We need a tracked, remotely driven robot, worked by oil from outside, that goes into steel storage tanks and large pipes, gathers up thick sludge and pumps it out by itself. Our contracting customers still send people in with shovels and breathing gear, and they want that to stop. I expect to sell 12 a year. Aim for a build cost of about €60,000 each, so don't plan on recovering much tooling. We have an ordinary fabrication and machine shop, and the usual outside suppliers for castings, forgings, mouldings, gears, hydraulics, rubber and surface treatment.

It has to pass a round 600 mm manhole, be no longer than 2.2 m, and stay under 500 kg because that is what the site hoists lift. On a steel floor it should pull 500 kgf and travel at 15 m/min. If it dies inside, we want to drag it out on a rope with that same 500 kgf. Floors have lap seams 6 mm high, and heating coils that it will bump into. It should move 8 m³/h of sludge against up to 5 bar, at up to 60 °C. The sludge is corrosive, and the level drops until the robot is sucking air half the time.

The tanks are Zone 0. The operator sees nothing except what the robot shows him, so he needs a view ahead from at least 0.8 m up, and one to the rear. On site there is a power pack with 210 bar and 50 L/min of oil, jetting water at 200 bar and 25 L/min, and an 80 mm discharge hose with a 3 inch cam-and-groove coupling. The operator stands outside with the control desk.

---

**Half a tonne of pull from less than half a tonne of robot**

The hoist limit and the pull work against each other. At 500 kg the robot presses on the floor with 4.9 kN, and at a friction of 0.5 that gives 2.5 kN of pull, half of what is asked. With ballast the robot would have to weigh a tonne, so I use magnets. Each track is a bought rubber belt with 29 folded stainless cleats, and each cleat holds a neodymium block that pulls 590 N. Nineteen stand on the floor at once: 11.2 kN, plus 4.0 kN for a robot of 410 kg, makes 15.2 kN. At 0.5 that is 7.6 kN of grip.

Turning on the spot sizes the motors. The scrubbing moment is 0.5 × 15.2 kN × 0.684 m / 4 = 1.3 kN m. With the tracks 304 mm apart, each would have to push 4.3 kN, or 490 N m at the sprocket's pitch radius of 114.6 mm. A track grips only 3.8 kN, so it will slip, which eases the scrubbing. A 250 cm³ orbital wheel motor gives 590 N m at 175 bar and drives the sprocket directly. A small motor with a reducer would be longer, and there is no length to spare: the two motors already end 32 mm apart, with hoses running between them. The sprocket hub's outer end runs in its own 6010 bearing, so the motor shaft is not left overhung.

**Where the pump goes**

A centrifugal pump loses its prime when the mouth draws air, and thick sludge stalls it. I choose a progressive cavity pump with a 60 mm rotor, 10 mm eccentricity and 200 mm stator pitch: 4 × 10 × 60 × 200 = 0.48 L a turn, or 11.8 m³/h at 410 rpm. Five bar takes 38 N m. The 50 cm³ motor gives 100 N m, which leaves the rest for rubber friction and starting.

From motor to coupling the pump is 1.18 m long. Behind the chassis it would make the robot about 2.75 m long. Between the tracks the trough is 139 mm wide, the pump's round flanges are 144 mm, and the hoses need that trough. So the pump lies on the deck under a narrow cover, where the round manhole still has height to give. The camera arm folds down on its left and the suction hose runs on its right.

Running dry is the pump's main danger. A tee in the water line bleeds 2 L/min onto the shaft seal and into the stator. A probe in the stator's suction end stops the oil at 80 °C. A relief valve spills at 6 bar if the discharge hose plugs.

**Sludge through a joint that moves**

The head must lift from −10 to +35 degrees. A cylinder would need separate hinge bearings, and a suction hose that flexed with every lift would need a slack loop ahead of the deck. Instead a helical rotary actuator sits on the lift axis at the left and a sludge swivel at the right, with a cross pipe between them. The actuator brings its own bearings, seals and stops. With the head estimated at 32 kg plus 5 kg of clinging sludge, all taken at the sweep axis 296 mm out, it needs about 110 N m and has 190.

The swivel bush is only 24 mm long, so it tolerates half a degree of misalignment. Its bracket floats on its bolts until the cradle has been swung through its range, and is then pinned. The neck turns freely by 15 degrees either way, so the head lies flat on the floor.

An auger would gather sludge too, but it needs a bearing at each end in the dirt, and rags wrap round it. I use a lever that sweeps 300 degrees inside a hood 410 mm wide. Rubber flaps wipe floor and wall, and a blade opposite the lever clears the mouth with 1.5 mm to spare. At 190 N m the tip pushes with about 0.95 kN. Two feet carry the head. Their soles rise by 6.7 mm toward the front, and blade and nozzles pass 9 mm above the floor, so a 6 mm seam goes under.

The arm's cylinder has a 25 mm bore. At its 60 bar relief it pushes 2.9 kN, with a lever of 53 mm when stowed and 42 mm when raised: 155 and 125 N m. The stowed arm, an estimated 10 kg with its sludge and centred 0.6 m out, needs about 60 N m.

**What twelve a year allows**

Stainless castings would mean patterns for a dozen or two of each piece, which the €60,000 won't carry. Nearly everything is therefore laser-cut and folded sheet, or turned bar and tube, TIG-welded. Structure is 304, and the parts we make for the flow of sludge or jetting water are 316. The sprocket hub is 420, because its key presses at about 350 MPa. Swivel and roller bushes are bronze, track guides polyethylene, and flaps and skirts nitrile sheet. Welding pulls bores out of true, so the swivel seats, the stator seats and the pump casing's bore are cut after welding. In each track plate the motor or bearing bore and the spacer holes are bored in one set-up, which brings motor and outer bearing into line.

Track belts, rotor, stator, motors, actuators, valves, cameras and lamps are bought.

Fourteen lines meet in one coded, screw-locked coupling at the rear and run forward through the trough. Sweep and water hoses have slack for lift and roll. Cameras and lamps run on 12 V; they and the probe are wired through safety barriers outside.

**Building and reaching it**

The chassis is welded first. The lift unit is put together on it, because the swivel has to find the actuator's line there. Track units, pump, head and arm are each built on the bench and then mounted. Holding valves and junction box drop out below on a hatch. A side cover comes off with four screws. Windows in the chassis sides let a spanner reach the hose nuts at the coupling.

**Against the brief**

- Manhole: met, but tight. The robot is 520 wide and just under 450 high. With the arm stowed and the head raised by about 20 degrees its section fits a circle of about 590 mm, so it must be guided in, and first tried in a 600 mm ring. With the head level or fully raised it does not pass.
- Length: met, 1.85 m with the lever to the side, 1.94 m with it ahead and 2.0 m with the head raised too, of 2.2 m.
- Mass: met, 410 kg. Lifted level off steel it would need 15.2 kN, so it must be hoisted by one end first to peel the magnets. I estimate 2.2 kN at each of two eyes, to be tested. A level lift would overload the eyes, so the manual allows only a hoist whose overload cut-out is set at 500 kg. With the whole robot hanging, the last cleat of each track could still trip it, at 4.0 + 1.2 = 5.2 kN; that lift-off needs a non-magnetic mat under the last cleats, not designed yet, and is to be tested too. Hung on end, the robot pulls two M12 eyes sideways with 2.0 kN each, where DIN 580 allows about 1.7: they must be M16.
- Pull: 7.6 kN at a friction of 0.5. The 4.9 kN asked needs 0.32, to be tested on an oily floor. Oiled steel gives 0.1 to 0.2, at best 3.0 kN, so I expect a miss there: is that enough? If not, each magnet must pull at least 1.1 kN. Off steel only about 2 kN is left.
- Rope recovery: the eye is designed for 4.9 kN, but locked tracks would resist with up to 7.6 kN. So the desk has a valve for each track that joins its motor's two lines and lets the track roll. The oil then goes round through the umbilical, so the robot must be drawn slowly; to be tested. To pass the manhole, a dead robot also needs its arm folded and head raised: a hand pump at the desk feeds the lever valves of both.
- Speed: met, 0.3 m/s or 25 rpm × 0.72 m = 18 m/min, against 15.
- Pumping: 11.8 m³/h swept, 1.3 of it the robot's own water, so 8 allows 21 per cent slip; to be tested at 5 bar. The suction loss isn't worked out: for that I need the thickest sludge's viscosity. At 350 rpm it would allow only 8 per cent. The pump's whole flow is 197 L/min, and the relief valve is rated for 200.
- Seams: the sizes clear 6 mm; the ride over them is to be tested.
- Coils: a bump in a turn puts an estimated 175 MPa on the lift bracket, which takes the head's side loads alone. That is not far below the yield of 304, about 200 MPa; to be tested. A head-on bump, with up to 7.6 kN behind it, has still to be calculated.
- View: met, the front lens stands 0.9 m up and the second camera looks back.
- Zone 0: cameras, lamps and probe are rated for it as bought. An ATEX part can also be meant for a milder zone, so junction box and socket are specified for zone 0 too. The whole robot still has to be assessed, and no robot enters a tank before the assessment.
- Sludge at 60 °C: the trip leaves 20 degrees; stator life is to be tested.
- Corrosion: not shown for 304, painted motors and zinc-plated valves; which acids and chlorides are in the sludge?
- Large pipes: not shown. In one of 2 m the cleats' inner edges stand 20 mm off, which weakens the magnets; how narrow are yours?
- Site supplies: met in flow. Tracks, pump and sweep together use about 35 of 50 L/min of oil, and nozzles and bleed 22 of 25 L/min of water. Pressure is open: of the 210 bar, a turn takes up to 130 at the motors and the sweep up to 180, so the umbilical must be sized for the rest. The discharge end is a 3 inch cam adapter.
- Cost: not costed; the €60,000 must be shown before release. Sheet and bar without tooling, direct drive and bought pump elements serve it.

One more fault and one trade-off remain. The mouth is 40 mm wide, but beside the pump's joint there is only 21 mm all round before the rotor's orbit shifts it, so a large stone can lodge there: the mouth needs a grid, or the casing more room. And the swept lane of 410 mm is narrower than the 434 mm over the tracks, so passes must overlap.

design.py (build123d, millimetres) builds the pieces and their assembly, and ends with product, the parts list, where each made piece names the folder of its shop programs. Its other words: bodies: what moves as one, the first standing still; joins: how the copies of a body hold; joints: a tree, each at 0 in the pose drawn; stops: copies that meet at the end of a range; loops: pins that close a linkage; couples: gears, screws, belts and cables; cables: drawn only; order: each copy with the way it comes from, and how far; show: about six seconds of the product at work; bends: pressed aside as the other moves; yearly: how many are made in a year; spec: the ratings, loads, sizes and flows of such a product; drives: what moves each axis; tools: tool points with their payload. Part 1 of 4:

FILE: design.py
"""Hydraulic tracked sludge robot with an on-board screw pump. It faces -y; its left side is +x."""

import math
from collections import defaultdict
from contextlib import contextmanager
from functools import cache

from build123d import *


# Stock sheet and plate
T2, T3, T5, T6, T8, T10, T13, T16, T19 = 1.9, 3.04, 4.76, 6.35, 7.94, 9.53, 12.7, 15.88, 19.05
RUBBER = 6
BEND_RADIUS = {T2: 1.9, T3: 3.8, T5: 6, T6: 9.6}

# Threads: G1/8 to G1 are ISO 228 pipe threads
G18, G14, G38, G12, G1 = 9.7, 13.2, 16.7, 21, 33.2
PITCH = {6: 1, 8: 1.25, 10: 1.5, 12: 1.75, G18: 0.907, G14: 1.337, G38: 1.337, G12: 1.814, G1: 2.309}
HOSE_ENDS = {G18: (14, 8, 13.5, 34), G14: (19, 11, 16.4, 42), G38: (22, 12, 16.4, 50)}  # across flats, stud, ferrule, length
CLEAR = {6: 6.6, 8: 9, 10: 11, 12: 13.5}
HEXAGON = {6: (10, 4), 8: (13, 5.3), 10: (16, 6.4), 12: (18, 7.5)}  # across flats, head height
SOCKET_KEY = {6: 5, 8: 6, 10: 8, 12: 10}
NUT_HEIGHT = {6: 5.2, 8: 6.8, 10: 8.4, 12: 10.8}
WASHERS = {6: (6.4, 12, 1.6), 8: (8.4, 16, 1.6), 12: (13, 24, 2.5)}
JOURNAL_FIT, SEAT_FIT = 0.015, -0.03  # m5 and N7, for a bearing ring that turns under its load
JOURNAL_SLIP, SEAT_SLIP = -0.015, 0.02  # g6 and H7, for a ball bearing's other ring
LEAD_IN, LEAD_ANGLE = 3, 20  # of a bore that an O-ring enters
LEAD_FLARE = 2 * LEAD_IN * math.tan(math.radians(LEAD_ANGLE))

# Tracks; places in a track unit are (y, z) from its idler's axis
TRACK_X, AXLE_Z, WHEELBASE = 152, 135, 684
TRACK_PITCH, CLEATS, TEETH, FIRST_CLEAT = 72, 29, 10, 28
PITCH_R = TEETH * TRACK_PITCH / math.tau
CLEAT_W, CLEAT_L, CLEAT_H = 130, 48, 17
BELT_W, WHEEL_R, BELT_R, PAD_R = CLEAT_W - 2 * T2, 100, 116, 121
MAGNET = (120, 40, 12)  # each pulls 590 N through its cleat, and 19 stand on the floor
TAB_W = 22  # of the tabs that lift a cleat off the floor
WINDOW_L, TOOTH_W = 24, 15.4  # a tooth of this width rolls into its window without touching
FRAME_HALF, FRAME_R = 44, 87  # half the gap between the plates; their half height
FRAME_FACE = FRAME_HALF + T10
WHEEL_HALF, GROOVE_HALF, GROOVE_D = 41, 21, 170  # the groove takes the track's guide lugs
ROLLER_D, ROLLER_PIN, BUSH_SEAT = 70, 20, 25
ROLLER_SEAL, ROLLER_BUSH_AT, ROLLER_BUSH_L = 35, 30, 18
PIN_PLAY = 0.1  # half of it goes when the bush is pressed in
ROLLERS = [(y, ROLLER_D / 2 - WHEEL_R) for y in range(150, 540, 128)]
FRAME_BOLTS = [(y, z) for y in (190, 510) for z in (-15, 40)]
COVER_SCREWS, COVER_HOLE = [(156, -5), (363, -25), (472, 28), (472, -25)], 23
COVER_CUP_D, COVER_CUP_FLOOR, TONGUE_W = 32, 6.5, 30
GUIDE_Y, GUIDE_SCREWS, GUIDE_Z, GUIDE_W, GUIDE_H = 342, (-160, 160), 79, 20, 30
HUB_BOLT_R, TRACK_MOTOR_BOLT_R = 55, 62
HUB_L, HUB_FLANGE, HOUSING_FLANGE, HOUSING_NOSE, CAP_FLANGE = 60, 12, 16, 13, 5
MOTOR_PILOT, HOUSING_PILOT, SPACER_PILOT = 96, 92, 16  # bored in one set-up, they bring motor and hub bearing into line
MOTOR_L, MOTOR_PORT_IN, MOTOR_FLAT, MOTOR_PORTS = 92, 60, 37, (-18, 18)
HUB_KEYWAY = (10, 19.3)  # width, and reach from the axis
SPACER_D = 25
LUG_Y, JACK_OUT = 45, 9.5  # two jack screws tension each track
BUSH_FLANGE = 2.8
EYES_Y = (70, 540)  # slung from a cross spreader, and hoisted by one end first, so that the magnets peel off one by one
EYE_X = 236
SIDE_X, SIDE_Z, SIDE_TOP, SIDE_HALF_L, SIDE_HALF_H = 260, 143, 216, 330, 62
GILLS, GILL_H = (-36, 0, 36), 19

# Chassis
TROUGH_HALF = 69.65
CHASSIS_HALF = TROUGH_HALF + T10
FLOOR_Z, DECK_Z = 70, 279
FLOOR_TOP, DECK_TOP = FLOOR_Z + T16, DECK_Z + T6
CHASSIS_FRONT, CHASSIS_REAR, FLOOR_REAR, DECK_REAR = -85, 956, 800, 968
BOSS_L = TRACK_X - FRAME_FACE - CHASSIS_HALF
BRACKET_BOLTS = [(y, z) for y in (-70, -48, -26) for z in (221, 264)]
BRACKET_PINS, BRACKET_PIN, BRACKET_FLOAT = [(y, 242) for y in (-70, -26)], 5, 1
ROPE_EYE, ROPE_EYE_D = (CHASSIS_REAR + 40, 104), 24  # on lugs below the coupling
NOSE_BOLT_X, NOSE_Z = 55, 124
VALVES = [(-26, 450), (26, 450)]
VALVE_SCREW_Y, BOX_Y, BOX_L, BOX_SCREW_Y = 24, 270, 80, 70
BOX_GLAND_FLATS, BOX_GLAND_L, BOX_GLAND_X, BOX_GLAND_ROWS = 20, 20, 16, (54, 24)  # M16 glands, EN 62444, for cables of 5 to 10
HATCH_Y, HATCH_W, HATCH_L, STRAPS_Y, STRAP_SCREW_X = 345, 98, 310, (230, 460), 60  # valves and box drop out below
COUPLING_Z, COUPLING_T, TAIL_OUT, PUMP_LINE_X = 199, 22, 26, 20  # all fourteen lines meet in one multi-coupling
COUPLING_ROWS = [COUPLING_Z + z for z in (47, 17, -15, -47)]
TRACK_LINES, UPPER_LINES, LOWER_LINES = ([(x, COUPLING_ROWS[k]) for x in (-45, -15, 15, 45)] for k in (0, 1, 3))
PUMP_LINES = [(x, COUPLING_ROWS[2]) for x in (-PUMP_LINE_X, PUMP_LINE_X)]
COUPLING_SCREWS = [(x, COUPLING_Z + z) for x in (-42, 42) for z in (-69, 69)]
PLATE_BOTTOM, SOCKET_Z, EARTH = 80, 100, (34, 96)

# Lift unit; the cradle and head are drawn level, from the lift axis, so that ahead is -y
LIFT_Y, LIFT_Z, LIFT_POSE = -195, 270, 23
LIFT_ENDS = (-10, 35)  # from level, set by the actuator's own stops
ACTUATOR_D, ACTUATOR_L, FLANGE_BOLT_R, CASE_BOLT_R = 100, 143, 27, 43
LIFT_BRACKET_T, CASE_SINK_D, CASE_SINK = T16, 15, 8.6  # the actuator's screws lie sunk in its bracket, clear of the cross pipe
CRADLE_HALF = TROUGH_HALF + ACTUATOR_L
CRADLE_FRONT, CRADLE_BACK, CRADLE_FLOOR, END_FLANGE = 58, 60, -76, 46
HAT_TOP, HAT_SCREWS, HAT_TIE_SCREW = 334, (-112, -90), (42, -102)
TEE_D, TEE_WALL, TEE_HALF = 101.6, 4, 50
PIPE_D, PIPE_WALL, ELBOW_R = 60.3, 3.9, 51  # 2 inch pipe with short-radius elbows
PIPE_BORE = PIPE_D - 2 * PIPE_WALL
SWIVEL_D, SWIVEL_SEAT, SLEEVE_D, POT_PILOT = 62, 68, 78, 80
SWIVEL_L, NECK_L = 24, 46  # the lift's bush is short, so that it may stand half a degree off the actuator's line
NECK_BORE = 44  # leaves a wall of 6.5 under the keepers' groove
SPIGOT_D = SWIVEL_D - 0.3  # a quarter of the play goes when the bush is pressed in
NECK_FACE, NECK_FLANGE = 70, 8  # the flange stands off the cross pipe, to let the torch at the sleeve's seam
KEEPER_D, KEEPER_GROOVE, ROLL = 100, 57, 15  # the head rolls to lie flat on the floor
ROLL_NOTCH, ROLL_LUG_TIP = 34, 110  # half the notch in the head frame's rim, and the reach of the lug that plays in it
KEEPER_SCREWS = [(CASE_BOLT_R, a) for a in (25, -35)]
NECK_END = NECK_FACE + 12
SADDLE_X, SADDLE_SCREW_Y = 30, 18
POT_L, HOSE_X, HOSE_RISE, TAIL_SEAT, TAIL_L = 128, -148, 19, 36, 80
REVERSER_X, REVERSER_T, REVERSER_PORTS = 69, 22, (4, -14)
REVERSER_SCREW_Z, REVERSER_INLETS, INLETS_Z, NOTCH_W = -39, (-9, 9), -55, 40
LIFT_PORTS, LIFT_PORT_RISE, SWEEP_PORTS, SWEEP_PORT_Z = (20, 46), 10, (-11, 11), 18
CAP_PLUG, CAP_RECESS = (21, 132), 4.5  # the plug vents and flushes the cross pipe

# Head; plan sizes are from the sweep axis
SWEEP_AHEAD, SWEEP_POSE, SWEEP = 296, 58, 300
INTAKE_AHEAD = NECK_END + ELBOW_R
HOOD_R, HOOD_END, RIM_R, STRUT = 205, 9, 237, 100
HOOD_OUT = HOOD_R + T3
FACETS = (30, 60, 90, 120, 150)
FRAME_TOP, RIB_Z, HOOD_BOTTOM = -96, -190, -243
SOLE = -LIFT_Z  # with the head level, it stands on its two feet; floor flap and skirts press on the floor
SKIRT_HEM, STEEL_CLEAR = SOLE - 6, 9  # blade and nozzles pass over a lap seam of 6
FOOT_X, FOOT_AHEAD, FOOT_D, FOOT_TAPER = 222, 51, 30, 30
KEEL_L, KEEL_W, KEEL_HEEL, RAMP, FOOT_PIN = 26, 8, 10, 15, 16  # the sole rises ahead of its heel, by more than a lap seam
GUARD_BOTTOM, LEDGE_W, LEDGE_END = HOOD_BOTTOM + 3, 7, 50
FOOT_TOP = GUARD_BOTTOM - T8
HOOD_TOP = FRAME_TOP - T6
SKIRT_TOP, SKIRT_SCREW_X, SKIRT_SCREW_Z = -198, 37, -223
GUARD_L, NOZZLE_OUT, NOZZLE_SCREW_Z, NOZZLE_L = 44.3, 13, -174, 55
NOZZLE_Z = SOLE + STEEL_CLEAR + NOZZLE_L
CHEEK_X, COVER_TOP = 60, -13
CHEEK_IN = CHEEK_X - T5
COVER_NOSE, COVER_KNEE, COVER_SLOPE, COVER_REAR, COVER_LIP, LIP_END = -107, -66, 48, 100, 9, -27
COVER_BROW = COVER_NOSE + (COVER_TOP - COVER_KNEE) / math.tan(math.radians(COVER_SLOPE))
BAR_AHEAD, BAR_Z, BAR_SCREW_X = 39, -31, 20
MOUNT_Z, PLATE_BOLT_AHEAD, MANIFOLD_AHEAD = -54, 89, 69
MANIFOLD, MANIFOLD_W, MANIFOLD_L, MANIFOLD_TAP = 25.4, 38.1, 44, 13  # flat bar, 1 x 1 1/2 inch, under the cover
MANIFOLD_SCREWS = [(x, -19) for x in (-11, 11)]  # from its ports' axis
MANIFOLD_Z = FRAME_TOP + MANIFOLD / 2
COLLAR_D, COLLAR_H = 73, 28
LEVER_Z = MOUNT_Z - ACTUATOR_L
LEVER_R, LEVER_TOP, WEB_BOTTOM, WEB_SCREW_Z = 182, -106, -238, -227
WEB_SCREWS, BLADE_SCREWS = (25, 66, 108, 150), (-62, -96)
TIP_SCREWS, TIP_SCREW_Y = (-118, -153, -186, -226), 24
MOUTH_TOP, MOUTH_Z, BLADE_GAP = -214, -248, 1.5

# Pump, all under the covers
PUMP_Z, PUMP_FRONT = 352, 200
HOUSING_L, SEAL_PLATE_L, PUMP_BOLT_R, PUMP_FLANGE_D = 121, 16, 63.5, 144
CASING_Y = PUMP_FRONT + HOUSING_L + SEAL_PLATE_L
CASING_D, CASING_WALL, CASING_L, CASING_PILOT, INLET_Y, INLET_SEAT = 114.3, 6, 277, 83, 450, 41
STATOR_D, STATOR_L, STATOR_SEAT = 125, 260, 4
STATOR_Y = CASING_Y + 2 * T16 + CASING_L - STATOR_SEAT
OUTLET_Y = STATOR_Y + STATOR_L - STATOR_SEAT
ROTOR_D, ECCENTRIC, ROTOR_PITCH = 60, 10, 100
ROTOR_SWEEP = ROTOR_D + 4 * ECCENTRIC  # its lobes stand off its axis, and that axis orbits by as much
STATOR_PORT = ROTOR_SWEEP + 4
TIE_RODS = [(x, z) for x in (-56, 56) for z in (-46, 46)]
OUTLET_D, OUTLET_WALL, OUTLET_L, REDUCER_L = 88.9, 5.5, 156, 102  # 3 inch pipe, behind a reducer from 4 inch
PIPE_Y = OUTLET_Y + T16 + REDUCER_L
RELIEF_AT, RELIEF_BOSS_D, RELIEF_SEAT, RELIEF_BOSS_L = 70, 44.5, 32, 30
CUP_Y, CONE_T, COLLAR_L, SHIM = PUMP_FRONT + 36, 19.75, 35.5, 0.5  # 30208 bearings, packed with grease; the shim sets their play
SHAFT_Y, JOINTS_Y = PUMP_FRONT + 14, (420, 604)
FEET_Y, FOOT_SCREW_X, FOOT_SCREWS_Y, FOOT_HALF = (CASING_Y - 8, OUTLET_Y - 8), 66, (46, 62), 11
FOOT_SLOT = 9  # takes up the scatter in the lengths of casing and stator
FOOT_SCREWS = [(s * FOOT_SCREW_X, y + d) for y in FEET_Y for d in FOOT_SCREWS_Y for s in (1, -1)]
PUMP_KEYWAY, KEYWAY_L = (8, 15.8), 44
JOINT_PIN, JOINT_PIN_L, JOINT_BUSH, JOINT_BUSH_L = 12, 50, 20, 28
JOINT_PIN_SEAT = 11.97  # reamed undersize, for the pin's press fit
JOINT_NECK, SOCKET_D, SOCKET_BORE, SOCKET_L, ROD_END = 35, 54, 37, 44, 18
BOOT_WALL, BAND_W, BOOT_BANDS = 3, 7, ((SOCKET_D, 9), (JOINT_NECK, -33))
PUMP_MOTOR_BOLT_X = 53.2  # SAE A two-bolt flange, pilot 82.55
FLUSH_AT, FLUSH_BORE, FLUSH_DEPTH = 110, 4, 31  # water enters the seal plate's rim from below
JET_D, JET_R, JET_ANGLE = 3, 29, 35  # and leaves its rear face aimed at the seal's faces
PROBE_Z = 33  # from the stator's suction end, which runs dry first

# Top cover
TOP_HALF, TOP_FLAT, TOP_DEPTH, POST_SCREW_Z = 80, 55, 100, 365
TOP_FRONT, TOP_L, TOP_RISE, BEAK, POSTS_Y = (115, 426), 880, 0.6, 66, (150, 590, 860)

# Camera arm
ARM_X, ARM_HALF, ARM_PIN = 137, 28, 16
PIVOT, RAM_BASE, RAM_EYE = (22, 368), (56, 321), (287, 366)
PAD_Y, RAIL_SCREW_X = (-5, 140, 530), 19
RAIL_Z = DECK_TOP + T10
RAIL_TOP = RAIL_Z + T6
LUG_GAP, RAM_GAP = ARM_HALF + 1.3, 10.5
PIVOT_COVER_Y, PIVOT_COVER_SCREW_Z, TIE_SCREW_Z = -35, 359, 365
ARM_TOP, CHANNEL_END, ARM_KEEPER = 421, 440, (182, 377)
KEEPER_TUBE_D, KEEPER_TUBE_WALL = 10, 1.5  # holds the cables up in the channel
REST_Y, REST_H = 575, 30
ARM_FLOOR_Z = RAIL_TOP + REST_H
ARM_KNEE, ARM_TAIL = (803, ARM_FLOOR_Z), (1044, 256)
CAMERAS = [(640, 372, 148), (900, 319, -72)]  # y, z, way of looking from the rear
LAMPS = [(775, 369, 148), (1000, 290, -72)]
LENS_OUT, GLAND_OUT = 82, 42
RAM_CLOSED, RAM_STROKE = 231, 70  # the stroke ends the arm's range
RAM_PORTS = (34, 54)  # from the base pin
SWEPT_REACH, SWEPT_LEG, SWEPT_TURN = 52, 32, 46  # the cylinder's hose ends hang plumb when the arm is half up
ARM_BEVEL, ARM_TIE_SCREWS = 11, [(675, 372), (808, 361)]
PIN_FLOAT = 0.6  # between a welded fork and its circlip

CUT = Mode.SUBTRACT
UP = (Align.CENTER, Align.CENTER, Align.MIN)
DOWN = (Align.CENTER, Align.CENTER, Align.MAX)


# ---------------------------------------------------------------- sketches and features


def polar(r, degrees):
    return r * math.cos(math.radians(degrees)), r * math.sin(math.radians(degrees))


def circle_of(r, count, start=0):
    return [polar(r, start + 360 * k / count) for k in range(count)]


def toward(point, way, x_dir=None):
    """A place whose z points along way."""
    return Plane(point, x_dir=x_dir, z_dir=way).location


def outline(*corners):
    """A face through corners (x, y), or (x, y, radius) where they are rounded."""
    with BuildSketch() as face:
        Polygon(*[c[:2] for c in corners], align=None)
        for x, y, radius in (c for c in corners if len(c) > 2):
            fillet(face.vertices().sort_by_distance((x, y, 0))[0], radius)
    return face.sketch


def half_section(*corners):
    """What a turned piece is revolved from: corners (diameter, z), or (diameter, z, chamfer)."""
    points = [Vector(c[0] / 2, c[1]) for c in corners]
    rim = []
    for k, (corner, p) in enumerate(zip(corners, points)):
        sides = points[k - 1], points[(k + 1) % len(points)]
        rim += [p + (q - p).normalized() * corner[2] for q in sides] if len(corner) > 2 else [p]
    return Plane.XZ * outline(*[(p.X, p.Y) for p in rim])


def folded(line, t):
    """The section of folded sheet that lies to the left of line."""
    points = [Vector(p) for p in line]
    lefts = [Vector(0, 0, 1).cross((b - a).normalized()) for a, b in zip(points, points[1:])]
    near, far = [], []
    for p, before, after in zip(points, [lefts[0], *lefts], [*lefts, lefts[-1]]):
        q = p + (before + after) * (t / (1 + before.dot(after)))
        turn = before.cross(after).Z
        radii = [(BEND_RADIUS[t] + t * (turn * side > 0),) if abs(turn) > 1e-6 else () for side in (1, -1)]
        near.append((p.X, p.Y, *radii[0]))
        far.append((q.X, q.Y, *radii[1]))
    return outline(*near, *reversed(far))


def fold(plane, a, b, angle, t):
    """The bend on edge a-b of a panel that lies to its left, and the plane of the flange beyond (y outward)."""
    a, b = plane.from_local_coords(a), plane.from_local_coords(b)
    middle, along, through = (a + b) / 2, (a - b).normalized(), plane.z_dir * t
    centre = middle + plane.z_dir * (t + BEND_RADIUS[t] if angle > 0 else -BEND_RADIUS[t])
    axis = Axis(centre, along if angle > 0 else -along)
    bend = Solid.revolve(Face(Wire.make_polygon([a, b, b + through, a + through])), abs(angle), axis)
    return bend, Plane(centre + (middle - centre).rotate(axis, abs(angle)), x_dir=along, z_dir=plane.z_dir.rotate(axis, abs(angle)))


def holes(d, *points):
    """Round holes in the open sketch."""
    with Locations(*points):
        Circle(d / 2, mode=CUT)


def bores(d, depth, *places):
    """Plain holes in the open part, each down the z of its place."""
    with Locations(*places):
        Cylinder(d / 2, depth, align=DOWN, mode=CUT)


@cache
def tapped_hole(d, depth):
    core, drilled = d - PITCH[d], depth + 3 * PITCH[d]
    with BuildPart() as hole:
        revolve(half_section((0, 0), (d, 0), (d, -depth), (core, -depth), (core, -drilled), (0, -drilled - 0.3 * core)), Axis.Z)
    return hole.part


def tap(d, depth, *places):
    """Blind tapped holes in the open part, each down the z of its place."""
    hole = tapped_hole(d, depth)
    with Locations(*places):
        add(hole, mode=CUT)


def tube(d, bore, length):
    with BuildPart() as part:
        with BuildSketch():
            Circle(d / 2)
            holes(bore, (0, 0))
        extrude(amount=length)
    return part.part


FLIP = Rot(180, 0, 0)
FLANGE_BOLTS, CASE_BOLTS, CRADLE_BOLTS = circle_of(FLANGE_BOLT_R, 8, 22.5), circle_of(CASE_BOLT_R, 8, 22.5), circle_of(FLANGE_BOLT_R, 8)
HUB_BOLTS, HOUSING_BOLTS = circle_of(HUB_BOLT_R, 6), circle_of(HUB_BOLT_R, 4, 45)
TRACK_MOTOR_BOLTS, PUMP_BOLTS = circle_of(TRACK_MOTOR_BOLT_R, 4, 45), circle_of(PUMP_BOLT_R, 4, 45)


# ---------------------------------------------------------------- standard parts


def shank(d, length):
    return half_section((0, 0), (d, 0), (d, -length, 0.6), (0, -length))


def hexagon(flats, height):
    """A hexagon with its corners chamfered, standing on z = 0."""
    edge = 0.062 * flats
    with BuildPart() as part:
        with BuildSketch():
            RegularPolygon(flats / 2, 6, major_radius=False)
        extrude(amount=height)
        revolve(half_section((0, 0), (flats, 0), (1.2 * flats, 1.3 * edge), (1.2 * flats, height - 1.3 * edge), (flats, height), (0, height)), Axis.Z, mode=Mode.INTERSECT)
    return part.part


def key_socket(flats, top, depth):
    extrude(Plane.XY.offset(top - depth) * outline(*circle_of(flats / math.sqrt(3), 6)), depth, mode=CUT)


def make_hex_bolt(d, length):
    with BuildPart() as part:
        add(hexagon(*HEXAGON[d]))
        revolve(shank(d, length), Axis.Z)
    return part.part


def make_cap_screw(d, length):
    head = HEXAGON[d][0]
    with BuildPart() as part:
        revolve(half_section((0, 0), (head, 0), (head, d, d / 10), (0, d)), Axis.Z)
        revolve(shank(d, length), Axis.Z)
        key_socket(SOCKET_KEY[d], d, 0.55 * d)
    return part.part


def make_button_screw(length):
    with BuildPart() as part:
        with BuildSketch(Plane.XZ):
            with BuildLine():
                Polyline((2.5, 3.3), (0, 3.3), (0, 0), (5.25, 0), (5.25, 0.6))
                RadiusArc((5.25, 0.6), (2.5, 3.3), -5)
            make_face()
        revolve(axis=Axis.Z)
        revolve(shank(6, length), Axis.Z)
        key_socket(4, 3.3, 2.1)
    return part.part


def make_jack_screw():
    with BuildPart() as part:
        revolve(shank(10, 60), Axis.Z)
        key_socket(5, 0, 6)
    return part.part


def make_nut(d):
    with BuildPart() as part:
        add(hexagon(HEXAGON[d][0], NUT_HEIGHT[d]))
        bores(d, NUT_HEIGHT[d], FLIP)
    return part.part


def make_lock_nut(d):
    collar, height = 0.94 * HEXAGON[d][0], {6: 7, 12: 14.4}[d]
    with BuildPart() as part:
        add(hexagon(HEXAGON[d][0], NUT_HEIGHT[d]))
        revolve(half_section((0, NUT_HEIGHT[d]), (collar, NUT_HEIGHT[d]), (collar, height, 0.11 * d), (0, height)), Axis.Z)
        bores(d, height, FLIP)
    return part.part


def make_tie_rod():
    with BuildPart() as part:
        revolve(shank(12, 300), Axis.Z)
    return part.part


def make_washer(d):
    bore, outside, thick = WASHERS[d]
    return tube(outside, bore, thick)


def make_joint_pin():
    d = JOINT_PIN + 0.015  # m6
    with BuildPart() as part:
        revolve(half_section((0, 0), (d, 0, 1.2), (d, JOINT_PIN_L, 1.2), (0, JOINT_PIN_L)), Axis.Z)
    return part.part


def make_spring_pin():
    with BuildPart() as part:
        revolve(half_section((3, 0), (4, 0), (BRACKET_PIN, -1), (BRACKET_PIN, -19), (4, -20), (3, -20)), Axis.Z)
        with Locations((0, -2, 0)):
            Box(0.6, 2, 20, align=DOWN, mode=CUT)
    return part.part


def make_hose_end(thread):
    """A port adapter, screwed in along -z, with the hose's swivel nut and crimped ferrule."""
    flats, stud, ferrule, length = HOSE_ENDS[thread]
    nut, neck = hexagon(flats, 7), length / 2 - 3
    with BuildPart() as part:
        revolve(half_section((0, -stud), (thread, -stud, 0.8), (thread, neck + 4), (ferrule, neck + 4), (ferrule, length, 1), (0, length)), Axis.Z)
        with Locations((0, 0, 0), (0, 0, neck - 4)):
            add(nut)
        bores(thread / 2, stud + length, Pos(0, 0, length))
    return part.part


def make_swept_hose_end():
    """A G1/8 port adapter, screwed in along -z; its swivel nut holds a bent tube, whose ferrule points along +x."""
    flats, stud, ferrule, length = HOSE_ENDS[G18]
    nut, neck, radius = hexagon(flats, 7), length / 2 - 3, 14
    with BuildPart() as part:
        revolve(half_section((0, -stud), (G18, -stud, 0.8), (G18, neck + 4), (8, neck + 4), (8, SWEPT_REACH - radius), (0, SWEPT_REACH - radius)), Axis.Z)
        with Locations((0, 0, 0), (0, 0, neck - 4)):
            add(nut)
        bores(G18 / 2, stud + SWEPT_REACH - radius, Pos(0, 0, SWEPT_REACH - radius))
        with BuildSketch(Plane.XY.offset(SWEPT_REACH - radius)):
            Circle(4)
            holes(G18 / 2, (0, 0))
        revolve(axis=Axis((radius, 0, SWEPT_REACH - radius), (0, 1, 0)), revolution_arc=90)
        with Locations(toward((radius, 0, SWEPT_REACH), (1, 0, 0))):
            add(tube(ferrule, G18 / 2, SWEPT_LEG - radius))
    return part.part


def make_hex_plug():
    with BuildPart() as part:
        add(hexagon(17, 6))
        revolve(shank(G14, 9), Axis.Z)
    return part.part


def make_eye_bolt():
    with BuildPart() as part:
        revolve(half_section((0, -20.5), (12, -20.5, 1), (12, 0), (30, 0), (30, 4.5), (6.7, 10), (0, 10)), Axis.Z)
        with Locations(Location((0, 0, 26.5), (0, 90, 0))):
            Torus(21, 6)
    return part.part


def make_key(width, height, length):
    """DIN 6885 A; it lies along z and stands on x = 0."""
    with BuildPart() as part:
        with BuildSketch(Plane.YZ):
            SlotOverall(length, width, rotation=90)
        extrude(amount=height)
    return part.part


def make_circlip():
    with BuildPart() as part:
        with BuildSketch():
            with Locations((0, 0.44)):
                Circle(9.36)
            with Locations((0, -8)):
                Rectangle(10.1, 5)
                Rectangle(3.3, 8, mode=CUT)
            holes(15.2, (0, 0))
            holes(1.7, (-3.35, -8.9), (3.35, -8.9))
        extrude(amount=1)
    return part.part


def make_seal_circlip():
    with BuildPart() as part:
        with BuildSketch():
            with Locations((0, 0.8)):
                Circle(19.6)
            with Locations((0, -16)):
                Rectangle(15, 10)
                Rectangle(5, 12, mode=CUT)
            holes(33, (0, 0))
            holes(2.5, (-5, -18.8), (5, -18.8))
        extrude(amount=1.5)
    return part.part


def make_bearing_shim():
    return tube(79.8, 63, SHIM)


def make_o_ring(bore, cord):
    with BuildPart() as part:
        Torus((bore + cord) / 2, cord / 2)
    return part.part


def make_lip_seal(shaft, outside, width=7):
    """Type AS, with its dust lip at z = 0."""
    with BuildPart() as part:
        revolve(half_section((outside, 0, 0.7), (outside, width, 0.7), (outside - 5, width), (outside - 5, 2), (shaft + 5, 2), (shaft + 5, 6.6), (shaft + 3, 6.6),
                             (shaft, 5), (shaft + 3, 1.6), (shaft, 0.7), (shaft, 0.3), (shaft + 3, 0)), Axis.Z)
    return part.part


def make_inner_ring(bore, outside, width):
    race = bore + 0.32 * (outside - bore)
    with BuildPart() as part:
        revolve(half_section((bore, 0, 0.8), (race, 0), (race, width), (bore, width, 0.8)), Axis.Z)
    return part.part


def make_outer_ring(bore, outside, width):
    inside = bore + 0.32 * (outside - bore) + 0.1
    with BuildPart() as part:
        revolve(half_section((inside, 0.5), (outside - 8, 0.5), (outside - 8, 0), (outside, 0, 0.8), (outside, width, 0.8), (outside - 8, width), (outside - 8, width - 0.5), (inside, width - 0.5)), Axis.Z)
    return part.part


def make_bearing_cup():
    with BuildPart() as part:
        revolve(half_section((64.7, 0), (80, 0, 1), (80, 16), (72.6, 16)), Axis.Z)
    return part.part


def make_bearing_cone():
    with BuildPart() as part:
        revolve(half_section((40, 1.75), (50, 1.75), (50, 3), (66.1, 3), (72.5, 16), (58, 17.5), (58, CONE_T), (40, CONE_T, 1)), Axis.Z)
    return part.part


def make_pivot_bush():
    with BuildPart() as part:
        revolve(half_section((16.06, 1), (24, 1), (24, 0), (18, 0), (18, -16, 0.4), (16.06, -16)), Axis.Z)
    return part.part


# ---------------------------------------------------------------- tracks


def station(s):
    """The place at s along the track's pitch line, on the line between the wheels' axes: x across, z outward."""
    half = WHEELBASE + math.pi * PITCH_R
    lap, s = divmod(s % (2 * half), half)
    y, turn = min(s, WHEELBASE), max(s - WHEELBASE, 0) / PITCH_R + lap * math.pi
    return toward((0, WHEELBASE - y if lap else y, 0), (0, math.sin(turn), -math.cos(turn)), (1, 0, 0))


CLEAT_STATIONS = [station(FIRST_CLEAT + k * TRACK_PITCH) for k in range(CLEATS)]
WINDOW_STATIONS = [station(FIRST_CLEAT + (k + 0.5) * TRACK_PITCH) for k in range(CLEATS)]
TOOTH_TURN = (FIRST_CLEAT + TRACK_PITCH / 2 - WHEELBASE) % TRACK_PITCH / PITCH_R


def make_guide_lug():
    """Tapered, it centres the track in the wheels' grooves."""
    root = GROOVE_HALF - 0.2
    with BuildPart() as part:
        extrude(Plane.XZ * outline((9, 4), (9, -12), (root - 3, -12), (root, -4), (root, 4)), 11, both=True)
    return part.part


def make_rubber_track():
    lug = make_guide_lug()
    with BuildPart() as part:
        with BuildSketch(Plane.YZ):
            with Locations((WHEELBASE / 2, 0)):
                SlotCenterToCenter(WHEELBASE, 2 * BELT_R)
                SlotCenterToCenter(WHEELBASE, 2 * WHEEL_R, mode=CUT)
        extrude(amount=BELT_W / 2, both=True)
        with Locations(*[at * Pos(0, 0, PAD_R) for at in CLEAT_STATIONS]):  # tread bars
            Box(BELT_W, CLEAT_L - 2 * T2, 12, align=DOWN)
        with Locations(*[at * Pos(0, 0, WHEEL_R) * Rot(0, 0, turn) for at in CLEAT_STATIONS for turn in (0, 180)]):
            add(lug)
        with Locations(*[at * Pos(0, 0, WHEEL_R - 4) for at in WINDOW_STATIONS]):  # windows for the sprocket
            Box(16, WINDOW_L, 24, align=UP, mode=CUT)
    return part.part


def make_magnet():
    with BuildPart() as part:
        Box(*MAGNET, align=UP)
    return part.part


def make_cleat(hooked=True):
    """A box over one magnet. Its end tabs are bent round the track's edges after fitting, and squeeze them."""
    bend = BEND_RADIUS[T2] + T2
    x, y, relief = CLEAT_W / 2 - bend, CLEAT_L / 2 - bend, 1.5
    tab, hook, half = AXLE_Z - WHEEL_R - 0.25 - bend - BEND_RADIUS[T2], 6, TAB_W / 2
    reach = tab if hooked else tab + math.pi / 2 * (BEND_RADIUS[T2] + T2 / 2) + hook
    steps = [(y - relief, 0), (y - relief, 1.5), (23, 4), (23, 13), (15, 15), (15, 22), (half, 24), (half, reach)]
    top = Plane.XY.offset(-T2)
    with BuildPart() as part:
        with BuildSketch(top) as face:
            Rectangle(2 * x, 2 * y)
            chamfer(face.vertices(), relief)
        extrude(amount=T2)
        for s in (1, -1):
            bent, wall = fold(top, (s * (x - relief), s * y), (-s * (x - relief), s * y), -90, T2)
            add(bent)
            extrude(wall * outline((relief - x, 0), (x - relief, 0), (x - relief, CLEAT_H - bend), (relief - x, CLEAT_H - bend)), T2)
            bent, end = fold(top, (s * x, -s * (y - relief)), (s * x, s * (y - relief)), -90, T2)
            add(bent)
            extrude(end * outline(*steps, *[(-a, b) for a, b in reversed(steps)]), T2)
            if hooked:
                bent, under = fold(end, (half, tab), (-half, tab), -90, T2)
                add(bent)
                extrude(under * outline((-half, 0), (half, 0), (half, hook), (-half, hook)), T2)
    return part.part


def track_plate(axle_bore, bolt_d, bolts, covered=False):
    with BuildPart() as part:
        with BuildSketch(Plane.YZ):
            with Locations((WHEELBASE / 2, 0)):
                SlotCenterToCenter(WHEELBASE, 2 * FRAME_R)
            with Locations((8, 0)):
                SlotCenterToCenter(36, 30.3, mode=CUT)  # the idler's axle slides here
            with Locations((LUG_Y + T16 + 9, 0)):
                RectangleRounded(18, 46, 3, mode=CUT)  # a spanner reaches the jack screw's nut
            holes(axle_bore, (WHEELBASE, 0))
            holes(bolt_d, *[(WHEELBASE + y, z) for y, z in bolts])
            holes(CLEAR[10], *ROLLERS)
            holes(SPACER_PILOT, *FRAME_BOLTS)
            holes(CLEAR[6], *[(GUIDE_Y + y, GUIDE_Z) for y in GUIDE_SCREWS])
            holes(70, (240, 15))  # lets sludge out
            if covered:
                holes(10, *COVER_SCREWS)
                with Locations(*[(y, SIDE_TOP - T5 - T19 / 2 - AXLE_Z) for y in EYES_Y]):
                    RectangleRounded(TONGUE_W + 3, T19 + 0.4, 1, mode=CUT)  # for the cover blocks' tongues
        extrude(amount=T10)
    return part.part


def make_inner_plate():
    return track_plate(MOTOR_PILOT, CLEAR[10], TRACK_MOTOR_BOLTS)


def make_outer_plate():
    return track_plate(HOUSING_PILOT, 8, HOUSING_BOLTS, covered=True)


def make_frame_spacer():
    """Pressed into the inner plate, it dowels the outer one."""
    tight, slip, gap, pilot = SPACER_PILOT + 0.05, SPACER_PILOT - 0.05, 2 * FRAME_HALF, T10 - 0.5
    with BuildPart() as part:
        revolve(half_section((12.5, -pilot), (tight, -pilot, 0.5), (tight, 0), (SPACER_D, 0), (SPACER_D, gap), (slip, gap), (slip, gap + pilot, 0.5), (12.5, gap + pilot)), Axis.Z)
    return part.part


def make_tension_lug():
    with BuildPart() as part:
        with BuildSketch():
            RectangleRounded(2 * JACK_OUT, 34, 1)
            holes(10, (0, 0))
        extrude(amount=T16)
    return part.part


def make_cover_block():
    """Welded under the side cover's shelf, it takes an eye bolt; its tongue enters the outer plate, and carries the robot when it is slung."""
    back, half = TRACK_X + FRAME_FACE - EYE_X, TONGUE_W / 2
    side = [(back - T10 + 0.5, half, 2), (back, half), (back, half + 15, 1), (12.5, half + 15, 6)]
    with BuildPart() as part:
        with BuildSketch():
            add(outline(*side, *[(x, -y, *radius) for x, y, *radius in reversed(side)]))
            holes(12, (0, 0))
        extrude(amount=-T19)
    return part.part


def make_cover_cup(hole=CLEAR[10]):
    """Welded behind each hole of a side cover, it stands on the outer plate, and takes the cover's screw."""
    length = SIDE_X - T5 - TRACK_X - FRAME_FACE
    with BuildPart() as part:
        revolve(half_section((hole, 0), (COVER_CUP_D, 0, 0.5), (COVER_CUP_D, length), (COVER_HOLE, length), (COVER_HOLE, COVER_CUP_FLOOR), (hole, COVER_CUP_FLOOR)), Axis.Z)
    return part.part


def make_track_guide():
    with BuildPart() as part:
        with Locations((0, WHEEL_R - GUIDE_H / 2 - GUIDE_Z, 0)):
            Box(GUIDE_W, GUIDE_H, 400)
        bores(6, GUIDE_W, *[toward((GUIDE_W / 2, 0, z), (1, 0, 0)) for z in GUIDE_SCREWS])
    return part.part


def make_idler():
    w, g, d, seat = WHEEL_HALF, GROOVE_HALF, 2 * WHEEL_R, 62 + SEAT_FIT
    with BuildPart() as part:
        revolve(half_section((seat, -w, 1), (d, -w, 2), (d, -g), (GROOVE_D, -g), (GROOVE_D, g), (d, g), (d, w, 2), (seat, w, 1),
                             (seat, 14), (55, 14), (55, -14), (seat, -14)), Axis.Z)  # seats of the 6206 bearings and their seals
    return part.part


def make_idler_axle():
    end, d = FRAME_FACE + 17, 30 + JOURNAL_SLIP
    with BuildPart() as part:
        revolve(half_section((0, -end), (d, -end, 1), (d, -14), (37, -14), (37, 14), (d, 14), (d, end, 1), (0, end)), Axis.Z)
    return part.part


def make_idler_sleeve():
    bore, length = 29.92, FRAME_HALF - 30.3  # pressed on, so that the lip seal runs on it and nothing passes under it
    with BuildPart() as part:
        revolve(half_section((bore, 0, 0.5), (40, 0, 0.5), (40, length, 1), (bore, length, 0.5)), Axis.Z)
    return part.part


def make_roller():
    """Packed with grease between its two lip seals."""
    w, g, step = WHEEL_HALF, GROOVE_HALF, ROLLER_BUSH_AT
    with BuildPart() as part:
        revolve(half_section((ROLLER_SEAL, -w, 0.5), (ROLLER_D, -w, 2), (ROLLER_D, -g), (42, -g), (42, g), (ROLLER_D, g), (ROLLER_D, w, 2), (ROLLER_SEAL, w, 0.5),
                             (ROLLER_SEAL, step), (BUSH_SEAT, step, 0.5), (BUSH_SEAT, -step, 0.5), (ROLLER_SEAL, -step)), Axis.Z)
    return part.part


def make_roller_bush():
    flange, seat = ROLLER_SEAL - 3, BUSH_SEAT + 0.06
    with BuildPart() as part:
        revolve(half_section((ROLLER_PIN, BUSH_FLANGE, 0.5), (flange, BUSH_FLANGE, 0.5), (flange, 0), (seat, 0), (seat, -ROLLER_BUSH_L, 0.5), (ROLLER_PIN, -ROLLER_BUSH_L)), Axis.Z)
    return part.part


def make_roller_axle():
    d, collar, half = ROLLER_PIN - PIN_PLAY, BUSH_SEAT - 1, ROLLER_BUSH_AT - ROLLER_BUSH_L - 0.2  # the collar takes the thrust between the bushes
    with BuildPart() as part:
        revolve(half_section((0, -FRAME_HALF), (d, -FRAME_HALF, 1), (d, -half), (collar, -half), (collar, half), (d, half), (d, FRAME_HALF, 1), (0, FRAME_HALF)), Axis.Z)
        tap(10, 18, Pos(0, 0, FRAME_HALF), Pos(0, 0, -FRAME_HALF) * FLIP)
    return part.part


def make_sprocket():
    root, tip, half = WHEEL_R - 0.2, BELT_R - 1, TOOTH_W / 2
    with BuildPart() as part:
        with BuildSketch():
            Circle(root)
            tooth = outline((root - 5, -half), (tip, -half, 3), (tip, half, 3), (root - 5, half))
            with PolarLocations(0, TEETH):
                add(tooth)
            holes(90.3, (0, 0))
            holes(8, *HUB_BOLTS)
        extrude(amount=-T13)
    return part.part


def make_sprocket_rim():
    """One on each side of the sprocket carries the track's edges."""
    groove, edge = GROOVE_HALF - T13 / 2, WHEEL_HALF - T13 / 2
    with BuildPart() as part:
        revolve(half_section((150, 0), (GROOVE_D, 0), (GROOVE_D, groove), (2 * WHEEL_R, groove), (2 * WHEEL_R, edge, 2), (150, edge, 1)), Axis.Z)
    return part.part


def make_sprocket_hub():
    """Bore 32 with a DIN 6885 keyway; the journal takes a 6010 bearing, and a lip seal runs behind it."""
    with BuildPart() as part:
        revolve(half_section((32, 0, 0.5), (80, 0), (80, -4), (90, -4, 0.5), (90, 0), (134, 0, 0.5), (134, HUB_FLANGE, 1), (60, HUB_FLANGE), (60, HUB_L - 16, 1),
                             (50 + JOURNAL_FIT, HUB_L - 16), (50 + JOURNAL_FIT, HUB_L, 0.5), (32, HUB_L, 0.5)), Axis.Z)
        with BuildSketch():
            Rectangle(*HUB_KEYWAY[::-1], align=(Align.MIN, Align.CENTER))
        extrude(amount=HUB_L, mode=CUT)
        bores(CLEAR[8], HUB_FLANGE, *[Pos(x, y, HUB_FLANGE) for x, y in HUB_BOLTS])
    return part.part


def make_hub_washer():
    return tube(57, CLEAR[8], T10)


def make_bearing_housing():
    seat, pilot = 80 + SEAT_SLIP, HOUSING_PILOT - 0.05  # for the seal and the 6010 bearing, whose outer ring floats
    with BuildPart() as part:
        revolve(half_section((seat, -HOUSING_NOSE, 1), (pilot, -HOUSING_NOSE, 0.5), (pilot, 0), (128, 0, 0.5), (128, HOUSING_FLANGE, 0.5), (seat, HOUSING_FLANGE, 1)), Axis.Z)
        bores(CLEAR[8], HOUSING_FLANGE, *[Pos(x, y, HOUSING_FLANGE) for x, y in HOUSING_BOLTS])
    return part.part


def make_bearing_cap():
    room, top = 12.6, 15  # over the hub's bolt, and packed with grease
    with BuildPart() as part:
        revolve(half_section((0, room), (62, room), (62, -2.5), (79.8, -2.5, 0.5), (79.8, 0), (128, 0, 0.5), (128, CAP_FLANGE, 1), (70, CAP_FLANGE), (70, top, 2), (0, top)), Axis.Z)
        bores(CLEAR[8], CAP_FLANGE, *[Pos(x, y, CAP_FLANGE) for x, y in HOUSING_BOLTS])
    return part.part


MOTOR_NOSE = FRAME_HALF + T13 / 2
TRACK_PORTS = [toward((MOTOR_FLAT, y, -MOTOR_PORT_IN), (1, 0, 0)) for y in MOTOR_PORTS]


def make_track_motor_case():
    pilot = MOTOR_PILOT - 0.05
    seams = [c for z in (9 - MOTOR_L, -42) for c in ((95, z), (93, z), (93, z + 2), (95, z + 2))]
    with BuildPart() as part:
        revolve(half_section((0, -MOTOR_L), (95, -MOTOR_L, 3), *seams, (95, -9), (pilot, -8), (pilot, 0), (146, 0), (146, 13, 1),
                             (76, 13), (76, MOTOR_NOSE - 1.5, 1), (40.1, MOTOR_NOSE - 1.5), (40.1, 0), (0, 0)), Axis.Z)
        bores(10, 13, *[Pos(x, y, 13) for x, y in TRACK_MOTOR_BOLTS])
        with Locations((MOTOR_FLAT, 0, -MOTOR_PORT_IN)):
            Box(20, 70, 30, align=(Align.MIN, Align.CENTER, Align.CENTER), mode=CUT)  # port face
        bores(G38, 16, *TRACK_PORTS)
    return part.part


def make_track_motor_shaft():
    """Its shoulder lies on z = 0."""
    with BuildPart() as part:
        revolve(half_section((0, -MOTOR_NOSE + 0.1), (40, -MOTOR_NOSE + 0.1), (40, 0), (32, 0), (32, HUB_L - 3, 1), (0, HUB_L - 3)), Axis.Z)
        with BuildSketch(Plane.YZ.offset(11)):
            with Locations((0, 29)):
                SlotOverall(50, 10, rotation=90)
        extrude(amount=8, mode=CUT)
        tap(8, 18, Pos(0, 0, HUB_L - 3))
    return part.part


def make_left_side_cover():
    x, y, relief, half = SIDE_HALF_L, SIDE_HALF_H, 2, GILL_H / 2
    top = SIDE_TOP - SIDE_Z - BEND_RADIUS[T5] - T5
    edges = [relief - y, *[z + d for z in GILLS for d in (-half, half)], top - relief]
    middle = (edges[0] + edges[-1]) / 2
    with BuildPart() as part:
        with BuildSketch(Plane.YZ) as face:
            add(outline((-x, -y), (x, -y), (x, top), (-x, top)))
            chamfer(face.vertices(), relief)
            for s in (1, -1):
                for z in GILLS:
                    add(outline((s * x, z + half), (s * (x - 25), z + half - 5, 3), (s * (x - 34), z - half - 5, 3), (s * x, z - half)), mode=CUT)
            holes(COVER_HOLE, *[(at - WHEELBASE / 2, z + AXLE_Z - SIDE_Z) for at, z in COVER_SCREWS])
        extrude(amount=T5)
        for s in (1, -1):
            for low, high in zip(edges[::2], edges[1::2]):
                add(fold(Plane.YZ, *[(s * x, low), (s * x, high)][::s], -20, T5)[0])
            with BuildSketch(fold(Plane.YZ, *[(s * x, edges[0]), (s * x, edges[-1])][::s], -20, T5)[1]):
                w = edges[-1] - middle
                with BuildLine():
                    Polyline((-67, 40), (-67, 12), (-w, 2), (-w, 0), (w, 0), (w, 2), (67, 12), (67, 40))
                    ThreePointArc((67, 40), (0, 107), (-67, 40))
                make_face()
                for z in GILLS:
                    gill = [(z + half, 0), (z + half + 9, 46, 1), (z - half + 7, 20, 40), (z - half, 0)]
                    add(outline(*[(-s * (a - middle), *rest) for a, *rest in gill]), mode=CUT)
            extrude(amount=T5)
        bent, shelf = fold(Plane.YZ, (x - relief, top), (relief - x, top), -90, T5)
        add(bent)
        with BuildSketch(shelf):
            add(outline((relief - x, 0), (x - relief, 0), (x - relief, 40, 6), (relief - x, 40, 6)))
            holes(CLEAR[12], *[(at - WHEELBASE / 2, SIDE_X - EYE_X - BEND_RADIUS[T5] - T5) for at in EYES_Y])
        extrude(amount=T5)
        bent, sill = fold(Plane.YZ, (relief - x, -y), (x - relief, -y), -55, T5)
        add(bent)
        extrude(sill * outline((relief - x, 0), (x - relief, 0), (x - relief, 24, 6), (relief - x, 24, 6)), T5)
    return part.part


def make_right_side_cover():
    with BuildPart() as part:
        add(mirror(make_left_side_cover(), Plane.YZ, mode=Mode.PRIVATE))
    return part.part


# ---------------------------------------------------------------- chassis


def make_chassis_side():
    (y, z), rear, lug = ROPE_EYE, CHASSIS_REAR + T10, ROPE_EYE_D
    with BuildPart() as part:
        with BuildSketch(Plane.YZ):
            add(outline((CHASSIS_FRONT, FLOOR_Z), (FLOOR_REAR + 60, FLOOR_Z), (y + lug, z - lug, 20), (y + lug, z + lug, 20), (rear, z + lug, 6), (rear, DECK_Z), (CHASSIS_FRONT, DECK_Z, 6)))
            holes(102, (WHEELBASE, AXLE_Z))
            holes(24.3, *[(y, AXLE_Z + z) for y, z in FRAME_BOLTS])
            holes(8, *BRACKET_BOLTS)
            holes(BRACKET_PIN, *BRACKET_PINS)
            holes(ROPE_EYE_D, ROPE_EYE)  # one side for the retrieval rope's shackle, the other for the umbilical's grip
            with Locations((LUG_Y + 47, AXLE_Z)):
                RectangleRounded(64, 46, 10, mode=CUT)  # key and spanner reach the inner jack screw from the drain below
            with Locations((CHASSIS_REAR - 70, COUPLING_Z - 4)):
                RectangleRounded(100, 120, 15, mode=CUT)  # a spanner reaches the hoses' nuts
        extrude(amount=T10)
    return part.part


def make_frame_boss():
    with BuildPart() as part:
        revolve(half_section((12, -T10), (24, -T10, 0.5), (24, 0), (42, 0), (42, BOSS_L, 1), (12, BOSS_L)), Axis.Z)
    return part.part


def make_chassis_floor():
    with BuildPart() as part:
        with BuildSketch():
            add(outline((-TROUGH_HALF, CHASSIS_FRONT + T13), (TROUGH_HALF, CHASSIS_FRONT + T13), (TROUGH_HALF, FLOOR_REAR), (-TROUGH_HALF, FLOOR_REAR)))
            with Locations((0, HATCH_Y)):
                RectangleRounded(HATCH_W + 2, HATCH_L + 2, 9, mode=CUT)
            holes(8, *[(s * STRAP_SCREW_X, y) for y in STRAPS_Y for s in (1, -1)])
            with Locations((0, 90), (0, 590)):
                RectangleRounded(110, 130, 20, mode=CUT)  # drains, and the way to the jack screws and the motors' ports
        extrude(amount=T16)
    return part.part


def make_hatch():
    with BuildPart() as part:
        with BuildSketch():
            with Locations((0, HATCH_Y)):
                RectangleRounded(HATCH_W, HATCH_L, 8)
            holes(6, *[(x, y + d) for x, y in VALVES for d in (-VALVE_SCREW_Y, VALVE_SCREW_Y)], (0, BOX_Y - BOX_SCREW_Y), (0, BOX_Y + BOX_SCREW_Y))
        extrude(amount=T16)
    return part.part


def make_hatch_strap():
    with BuildPart() as part:
        with BuildSketch():
            RectangleRounded(2 * STRAP_SCREW_X + 24, 26, 6)
            holes(CLEAR[8], (-STRAP_SCREW_X, 0), (STRAP_SCREW_X, 0))
        extrude(amount=-T6)
    return part.part

def make_chassis_front():
    with BuildPart() as part:
        with BuildSketch(Plane.XZ):
            add(outline((-TROUGH_HALF, FLOOR_Z), (TROUGH_HALF, FLOOR_Z), (TROUGH_HALF, 160), (-TROUGH_HALF, 160)))
            holes(10, (-NOSE_BOLT_X, NOSE_Z), (NOSE_BOLT_X, NOSE_Z))
        extrude(amount=-T13)
    return part.part


def make_coupling_plate():
    with BuildPart() as part:
        with BuildSketch(Plane.XZ):
            add(outline((-TROUGH_HALF, PLATE_BOTTOM), (TROUGH_HALF, PLATE_BOTTOM), (TROUGH_HALF, DECK_Z), (-TROUGH_HALF, DECK_Z)))
            with Locations((0, COUPLING_Z)):
                RectangleRounded(116, 120, 10, mode=CUT)  # the coupling's tails pass with their hoses on
            holes(G12, (0, SOCKET_Z))
            holes(8, EARTH, *COUPLING_SCREWS)
        extrude(amount=-T10)
    return part.part


def make_deck():
    front, rear, edge, inner, tail = -22, 732, 210, 88, 80
    half = (edge - inner) / 2
    side = [(inner, -12, 3), (inner, front), (edge, front), (edge, rear), (inner, rear), (inner, rear - 10, 3), (tail, rear - 10, 3), (tail, DECK_REAR, 8)]
    with BuildPart() as part:
        with BuildSketch():
            add(outline(*side, *[(-x, *rest) for x, *rest in reversed(side)]))
            add(outline((-48, 30, 20), (68, 30, 10), (68, 120, 20), (48, 140, 20), (48, 700, 20), (-48, 700, 20)), mode=CUT)  # wider where the arm's hoses swing
            holes(6, *FOOT_SCREWS)
            holes(CLEAR[8], (ARM_X, REST_Y), *[(ARM_X + s * RAIL_SCREW_X, y) for y in PAD_Y for s in (1, -1)])  # room for the screws' tips
        extrude(amount=T6)
        for x in (inner + half, -inner - half):  # mudguards over both ends of each track
            bent, flap = fold(Plane.XY, (x - half, front), (x + half, front), -18, T6)
            add(bent)
            extrude(flap * outline((-half, 0), (half, 0), (half, 60), (-half, 60)), T6)
            bent, lip = fold(flap, (half, 60), (-half, 60), -24, T6)
            add(bent)
            extrude(lip * outline((-half, 0), (half, 0), (half, 34, 8), (-half, 34, 8)), T6)
            bent, flap = fold(Plane.XY, (x + half, rear), (x - half, rear), -21, T6)
            add(bent)
            extrude(flap * outline((-half, 0), (half, 0), (half, 108, 8), (-half, 108, 8)), T6)
    return part.part


def make_cover_post():
    with BuildPart() as part:
        with BuildSketch(Plane.YZ):
            add(outline((-16, DECK_TOP), (16, DECK_TOP), (16, POST_SCREW_Z + 14, 5), (-16, POST_SCREW_Z + 14, 5)))
            holes(6, (0, POST_SCREW_Z))
        extrude(amount=T6)
    return part.part


def make_rail_pad():
    with BuildPart() as part:
        with BuildSketch():
            RectangleRounded(76, 30, 4)
            holes(8, (-RAIL_SCREW_X, 0), (RAIL_SCREW_X, 0))
        extrude(amount=T10)
    return part.part


def make_nose_plate():
    with BuildPart() as part:
        with BuildSketch(Plane.XZ):
            RectangleRounded(2 * CHASSIS_HALF, 64, 6)
            holes(CLEAR[10], (-NOSE_BOLT_X, 0), (NOSE_BOLT_X, 0))
        extrude(amount=T6)
    return part.part


def make_nose_lug():
    with BuildPart() as part:
        with BuildSketch(Plane.YZ):
            add(outline((0, -25), (0, 25), (-46, 25, 10), (-46, -25, 14)))
        extrude(amount=T6 / 2, both=True)
    return part.part


def make_valve():
    with BuildPart() as part:
        Box(40, 64, 34, align=UP)
        chamfer(part.edges().filter_by(Axis.Z), 2)
        with Locations((0, 0, 34)):
            add(hexagon(22, 10))  # the cartridge
        bores(CLEAR[6], 34, Pos(0, -VALVE_SCREW_Y, 34), Pos(0, VALVE_SCREW_Y, 34))
        bores(G14, 10, *[toward((x, s * 32, 20), (0, s, 0)) for x in (-11, 11) for s in (1, -1)])
    return part.part


def make_junction_box():
    gland_nut = hexagon(BOX_GLAND_FLATS, BOX_GLAND_L - 4)
    with BuildPart() as part:
        Box(64, BOX_L, 66, align=UP)
        fillet(part.edges().filter_by(Axis.Z), 6)
        Box(24, 2 * BOX_SCREW_Y + 16, 4, align=UP)
        bores(CLEAR[6], 4, Pos(0, -BOX_SCREW_Y, 4), Pos(0, BOX_SCREW_Y, 4))
        front = [toward((s * BOX_GLAND_X, -BOX_L / 2, z), (0, -1, 0), (0, 0, 1)) for s in (1, -1) for z in BOX_GLAND_ROWS]
        rear = [toward((s * BOX_GLAND_X, BOX_L / 2, z), (0, 1, 0), (0, 0, 1)) for s, z in zip((-1, 1), BOX_GLAND_ROWS)]
        with Locations(*front, *rear):
            add(gland_nut)
            Cylinder(8, BOX_GLAND_L, align=UP)
    return part.part


def make_multi_coupling():
    """The fixed half, with ISO 16028 flat-face plugs. Its two guide pins differ, so the umbilical's half goes on one way only, and one
    screw draws it home. Behind it each line has a male cone tail, with 14 of free thread for its hose's swivel nut."""
    with BuildPart() as part:
        with BuildSketch(Plane.XZ):
            with Locations((0, COUPLING_Z)):
                RectangleRounded(136, 156, 26)
            holes(CLEAR[8], *COUPLING_SCREWS)
        extrude(amount=-COUPLING_T)
        bores(14.5, 8, *[toward((x, COUPLING_T, z), (0, 1, 0)) for x, z in COUPLING_SCREWS])
        for tail, nose, lines in ((G14, 16.2, TRACK_LINES + UPPER_LINES + LOWER_LINES), (G12, 24.6, PUMP_LINES)):
            with BuildPart(mode=Mode.PRIVATE) as plug:
                revolve(half_section((tail - 7, -TAIL_OUT), (tail, -TAIL_OUT, 1), (tail, 14 - TAIL_OUT), (tail + 4, 14 - TAIL_OUT), (tail + 4, 1), (nose, 1),
                                     (nose, COUPLING_T + 18, 1), (0, COUPLING_T + 18), (0, 0), (tail - 7, 0)), Axis.Z)
            with Locations(*[toward((x, 0, z), (0, 1, 0)) for x, z in lines]):
                add(plug.part)
        for x, d in ((-52, 12), (52, 16)):
            with Locations(toward((x, COUPLING_T, COUPLING_ROWS[2]), (0, 1, 0))):
                Cylinder(d / 2, 34, align=UP)
        tap(12, 14, toward((0, COUPLING_T, COUPLING_Z), (0, 1, 0)))
    return part.part


def make_camera_socket():
    with BuildPart() as part:
        add(hexagon(27, 8))
        revolve(half_section((0, -12), (G12, -12, 1), (G12, 8), (25, 8), (25, 30, 1), (19, 30), (19, 18), (0, 18)), Axis.Z)
        with Locations((0, 9, 18)):
            Box(3, 3, 10, align=UP)  # the plug's key
    return part.part


# ---------------------------------------------------------------- lift unit


LIFT_PORT_PLACES = [Rot(0, 0, LIFT_PORT_RISE) * toward((60, 0, z), (1, 0, 0), (0, 0, 1)) for z in LIFT_PORTS]
SWEEP_PORT_PLACES = [toward((x, -45, SWEEP_PORT_Z), (0, -1, 0)) for x in SWEEP_PORTS]


def actuator_drum():
    """Its mounting face lies on z = 0."""
    with BuildPart() as part:
        revolve(half_section((0, 0), (ACTUATOR_D, 0, 1), (ACTUATOR_D, ACTUATOR_L - 12, 2), (66.1, ACTUATOR_L - 12), (66.1, 26), (0, 26)), Axis.Z)
        tap(8, 15, *[Pos(x, y) * FLIP for x, y in CASE_BOLTS])
    return part.part


def make_lift_actuator_case():
    with BuildPart() as part:
        add(actuator_drum())
        with Locations(Rot(0, 0, LIFT_PORT_RISE) * Pos(54, 0, 8)):
            Box(12, 26, 50, align=UP)
        bores(G14, 14, *LIFT_PORT_PLACES)
    return part.part


def make_sweep_actuator_case():
    with BuildPart() as part:
        add(actuator_drum())
        bores(18, 6, *[port * Pos(0, 0, 6) for port in SWEEP_PORT_PLACES])  # spot faces
        bores(G18, 10, *SWEEP_PORT_PLACES)
    return part.part


def make_actuator_shaft():
    """Its flange's face lies on z = 0."""
    with BuildPart() as part:
        revolve(half_section((0, -8), (16, -8), (16, 0), (84, 0, 1), (84, -11.8), (66, -11.8), (66, 26.2 - ACTUATOR_L), (0, 26.2 - ACTUATOR_L)), Axis.Z)
        tap(8, 15, *[Pos(x, y) for x, y in FLANGE_BOLTS])
    return part.part


def bracket_plate(t, bore, bolt_d, screws=()):
    """The cross member's screws stand on x = 0."""
    top = HAT_TOP - T3 - LIFT_Z
    with BuildPart() as part:
        with BuildSketch(Plane.YZ.offset(T10 / 2)):
            Circle(52.5)
            add(outline((0, 51), (72, 54), (72, top), (119, top), (119, 7, 6), (182, 7, 8), (182, -62, 8), (112, -62, 8), (104, -34, 10), (0, -34)))
            holes(bore, (0, 0))
            if screws:
                holes(CLEAR[8], *screws)
            for d, points in ((bolt_d, BRACKET_BOLTS), (BRACKET_PIN, BRACKET_PINS)):
                holes(d, *[(y - LIFT_Y, z - LIFT_Z) for y, z in points])
        extrude(amount=-t)
        tap(6, 12, *[Pos(0, y - LIFT_Y, top) for y in HAT_SCREWS])
    return part.part


def make_lift_bracket():
    """The swivel is free along its axis, so this plate alone takes the head's side loads."""
    with BuildPart() as part:
        add(bracket_plate(LIFT_BRACKET_T, 66, CLEAR[8], CASE_BOLTS))
        bores(CASE_SINK_D, CASE_SINK, *[toward((T10 / 2 - LIFT_BRACKET_T, y, z), (-1, 0, 0)) for y, z in CASE_BOLTS])
    return part.part


def make_swivel_bracket():
    """Welded to the swivel pot. It floats on its bolts until the swivel has found the lift actuator's line, and is then drilled and pinned."""
    return bracket_plate(T10, POT_PILOT + 0.3, 8 + 2 * BRACKET_FLOAT)


BRACKET_X = TROUGH_HALF - T10 / 2
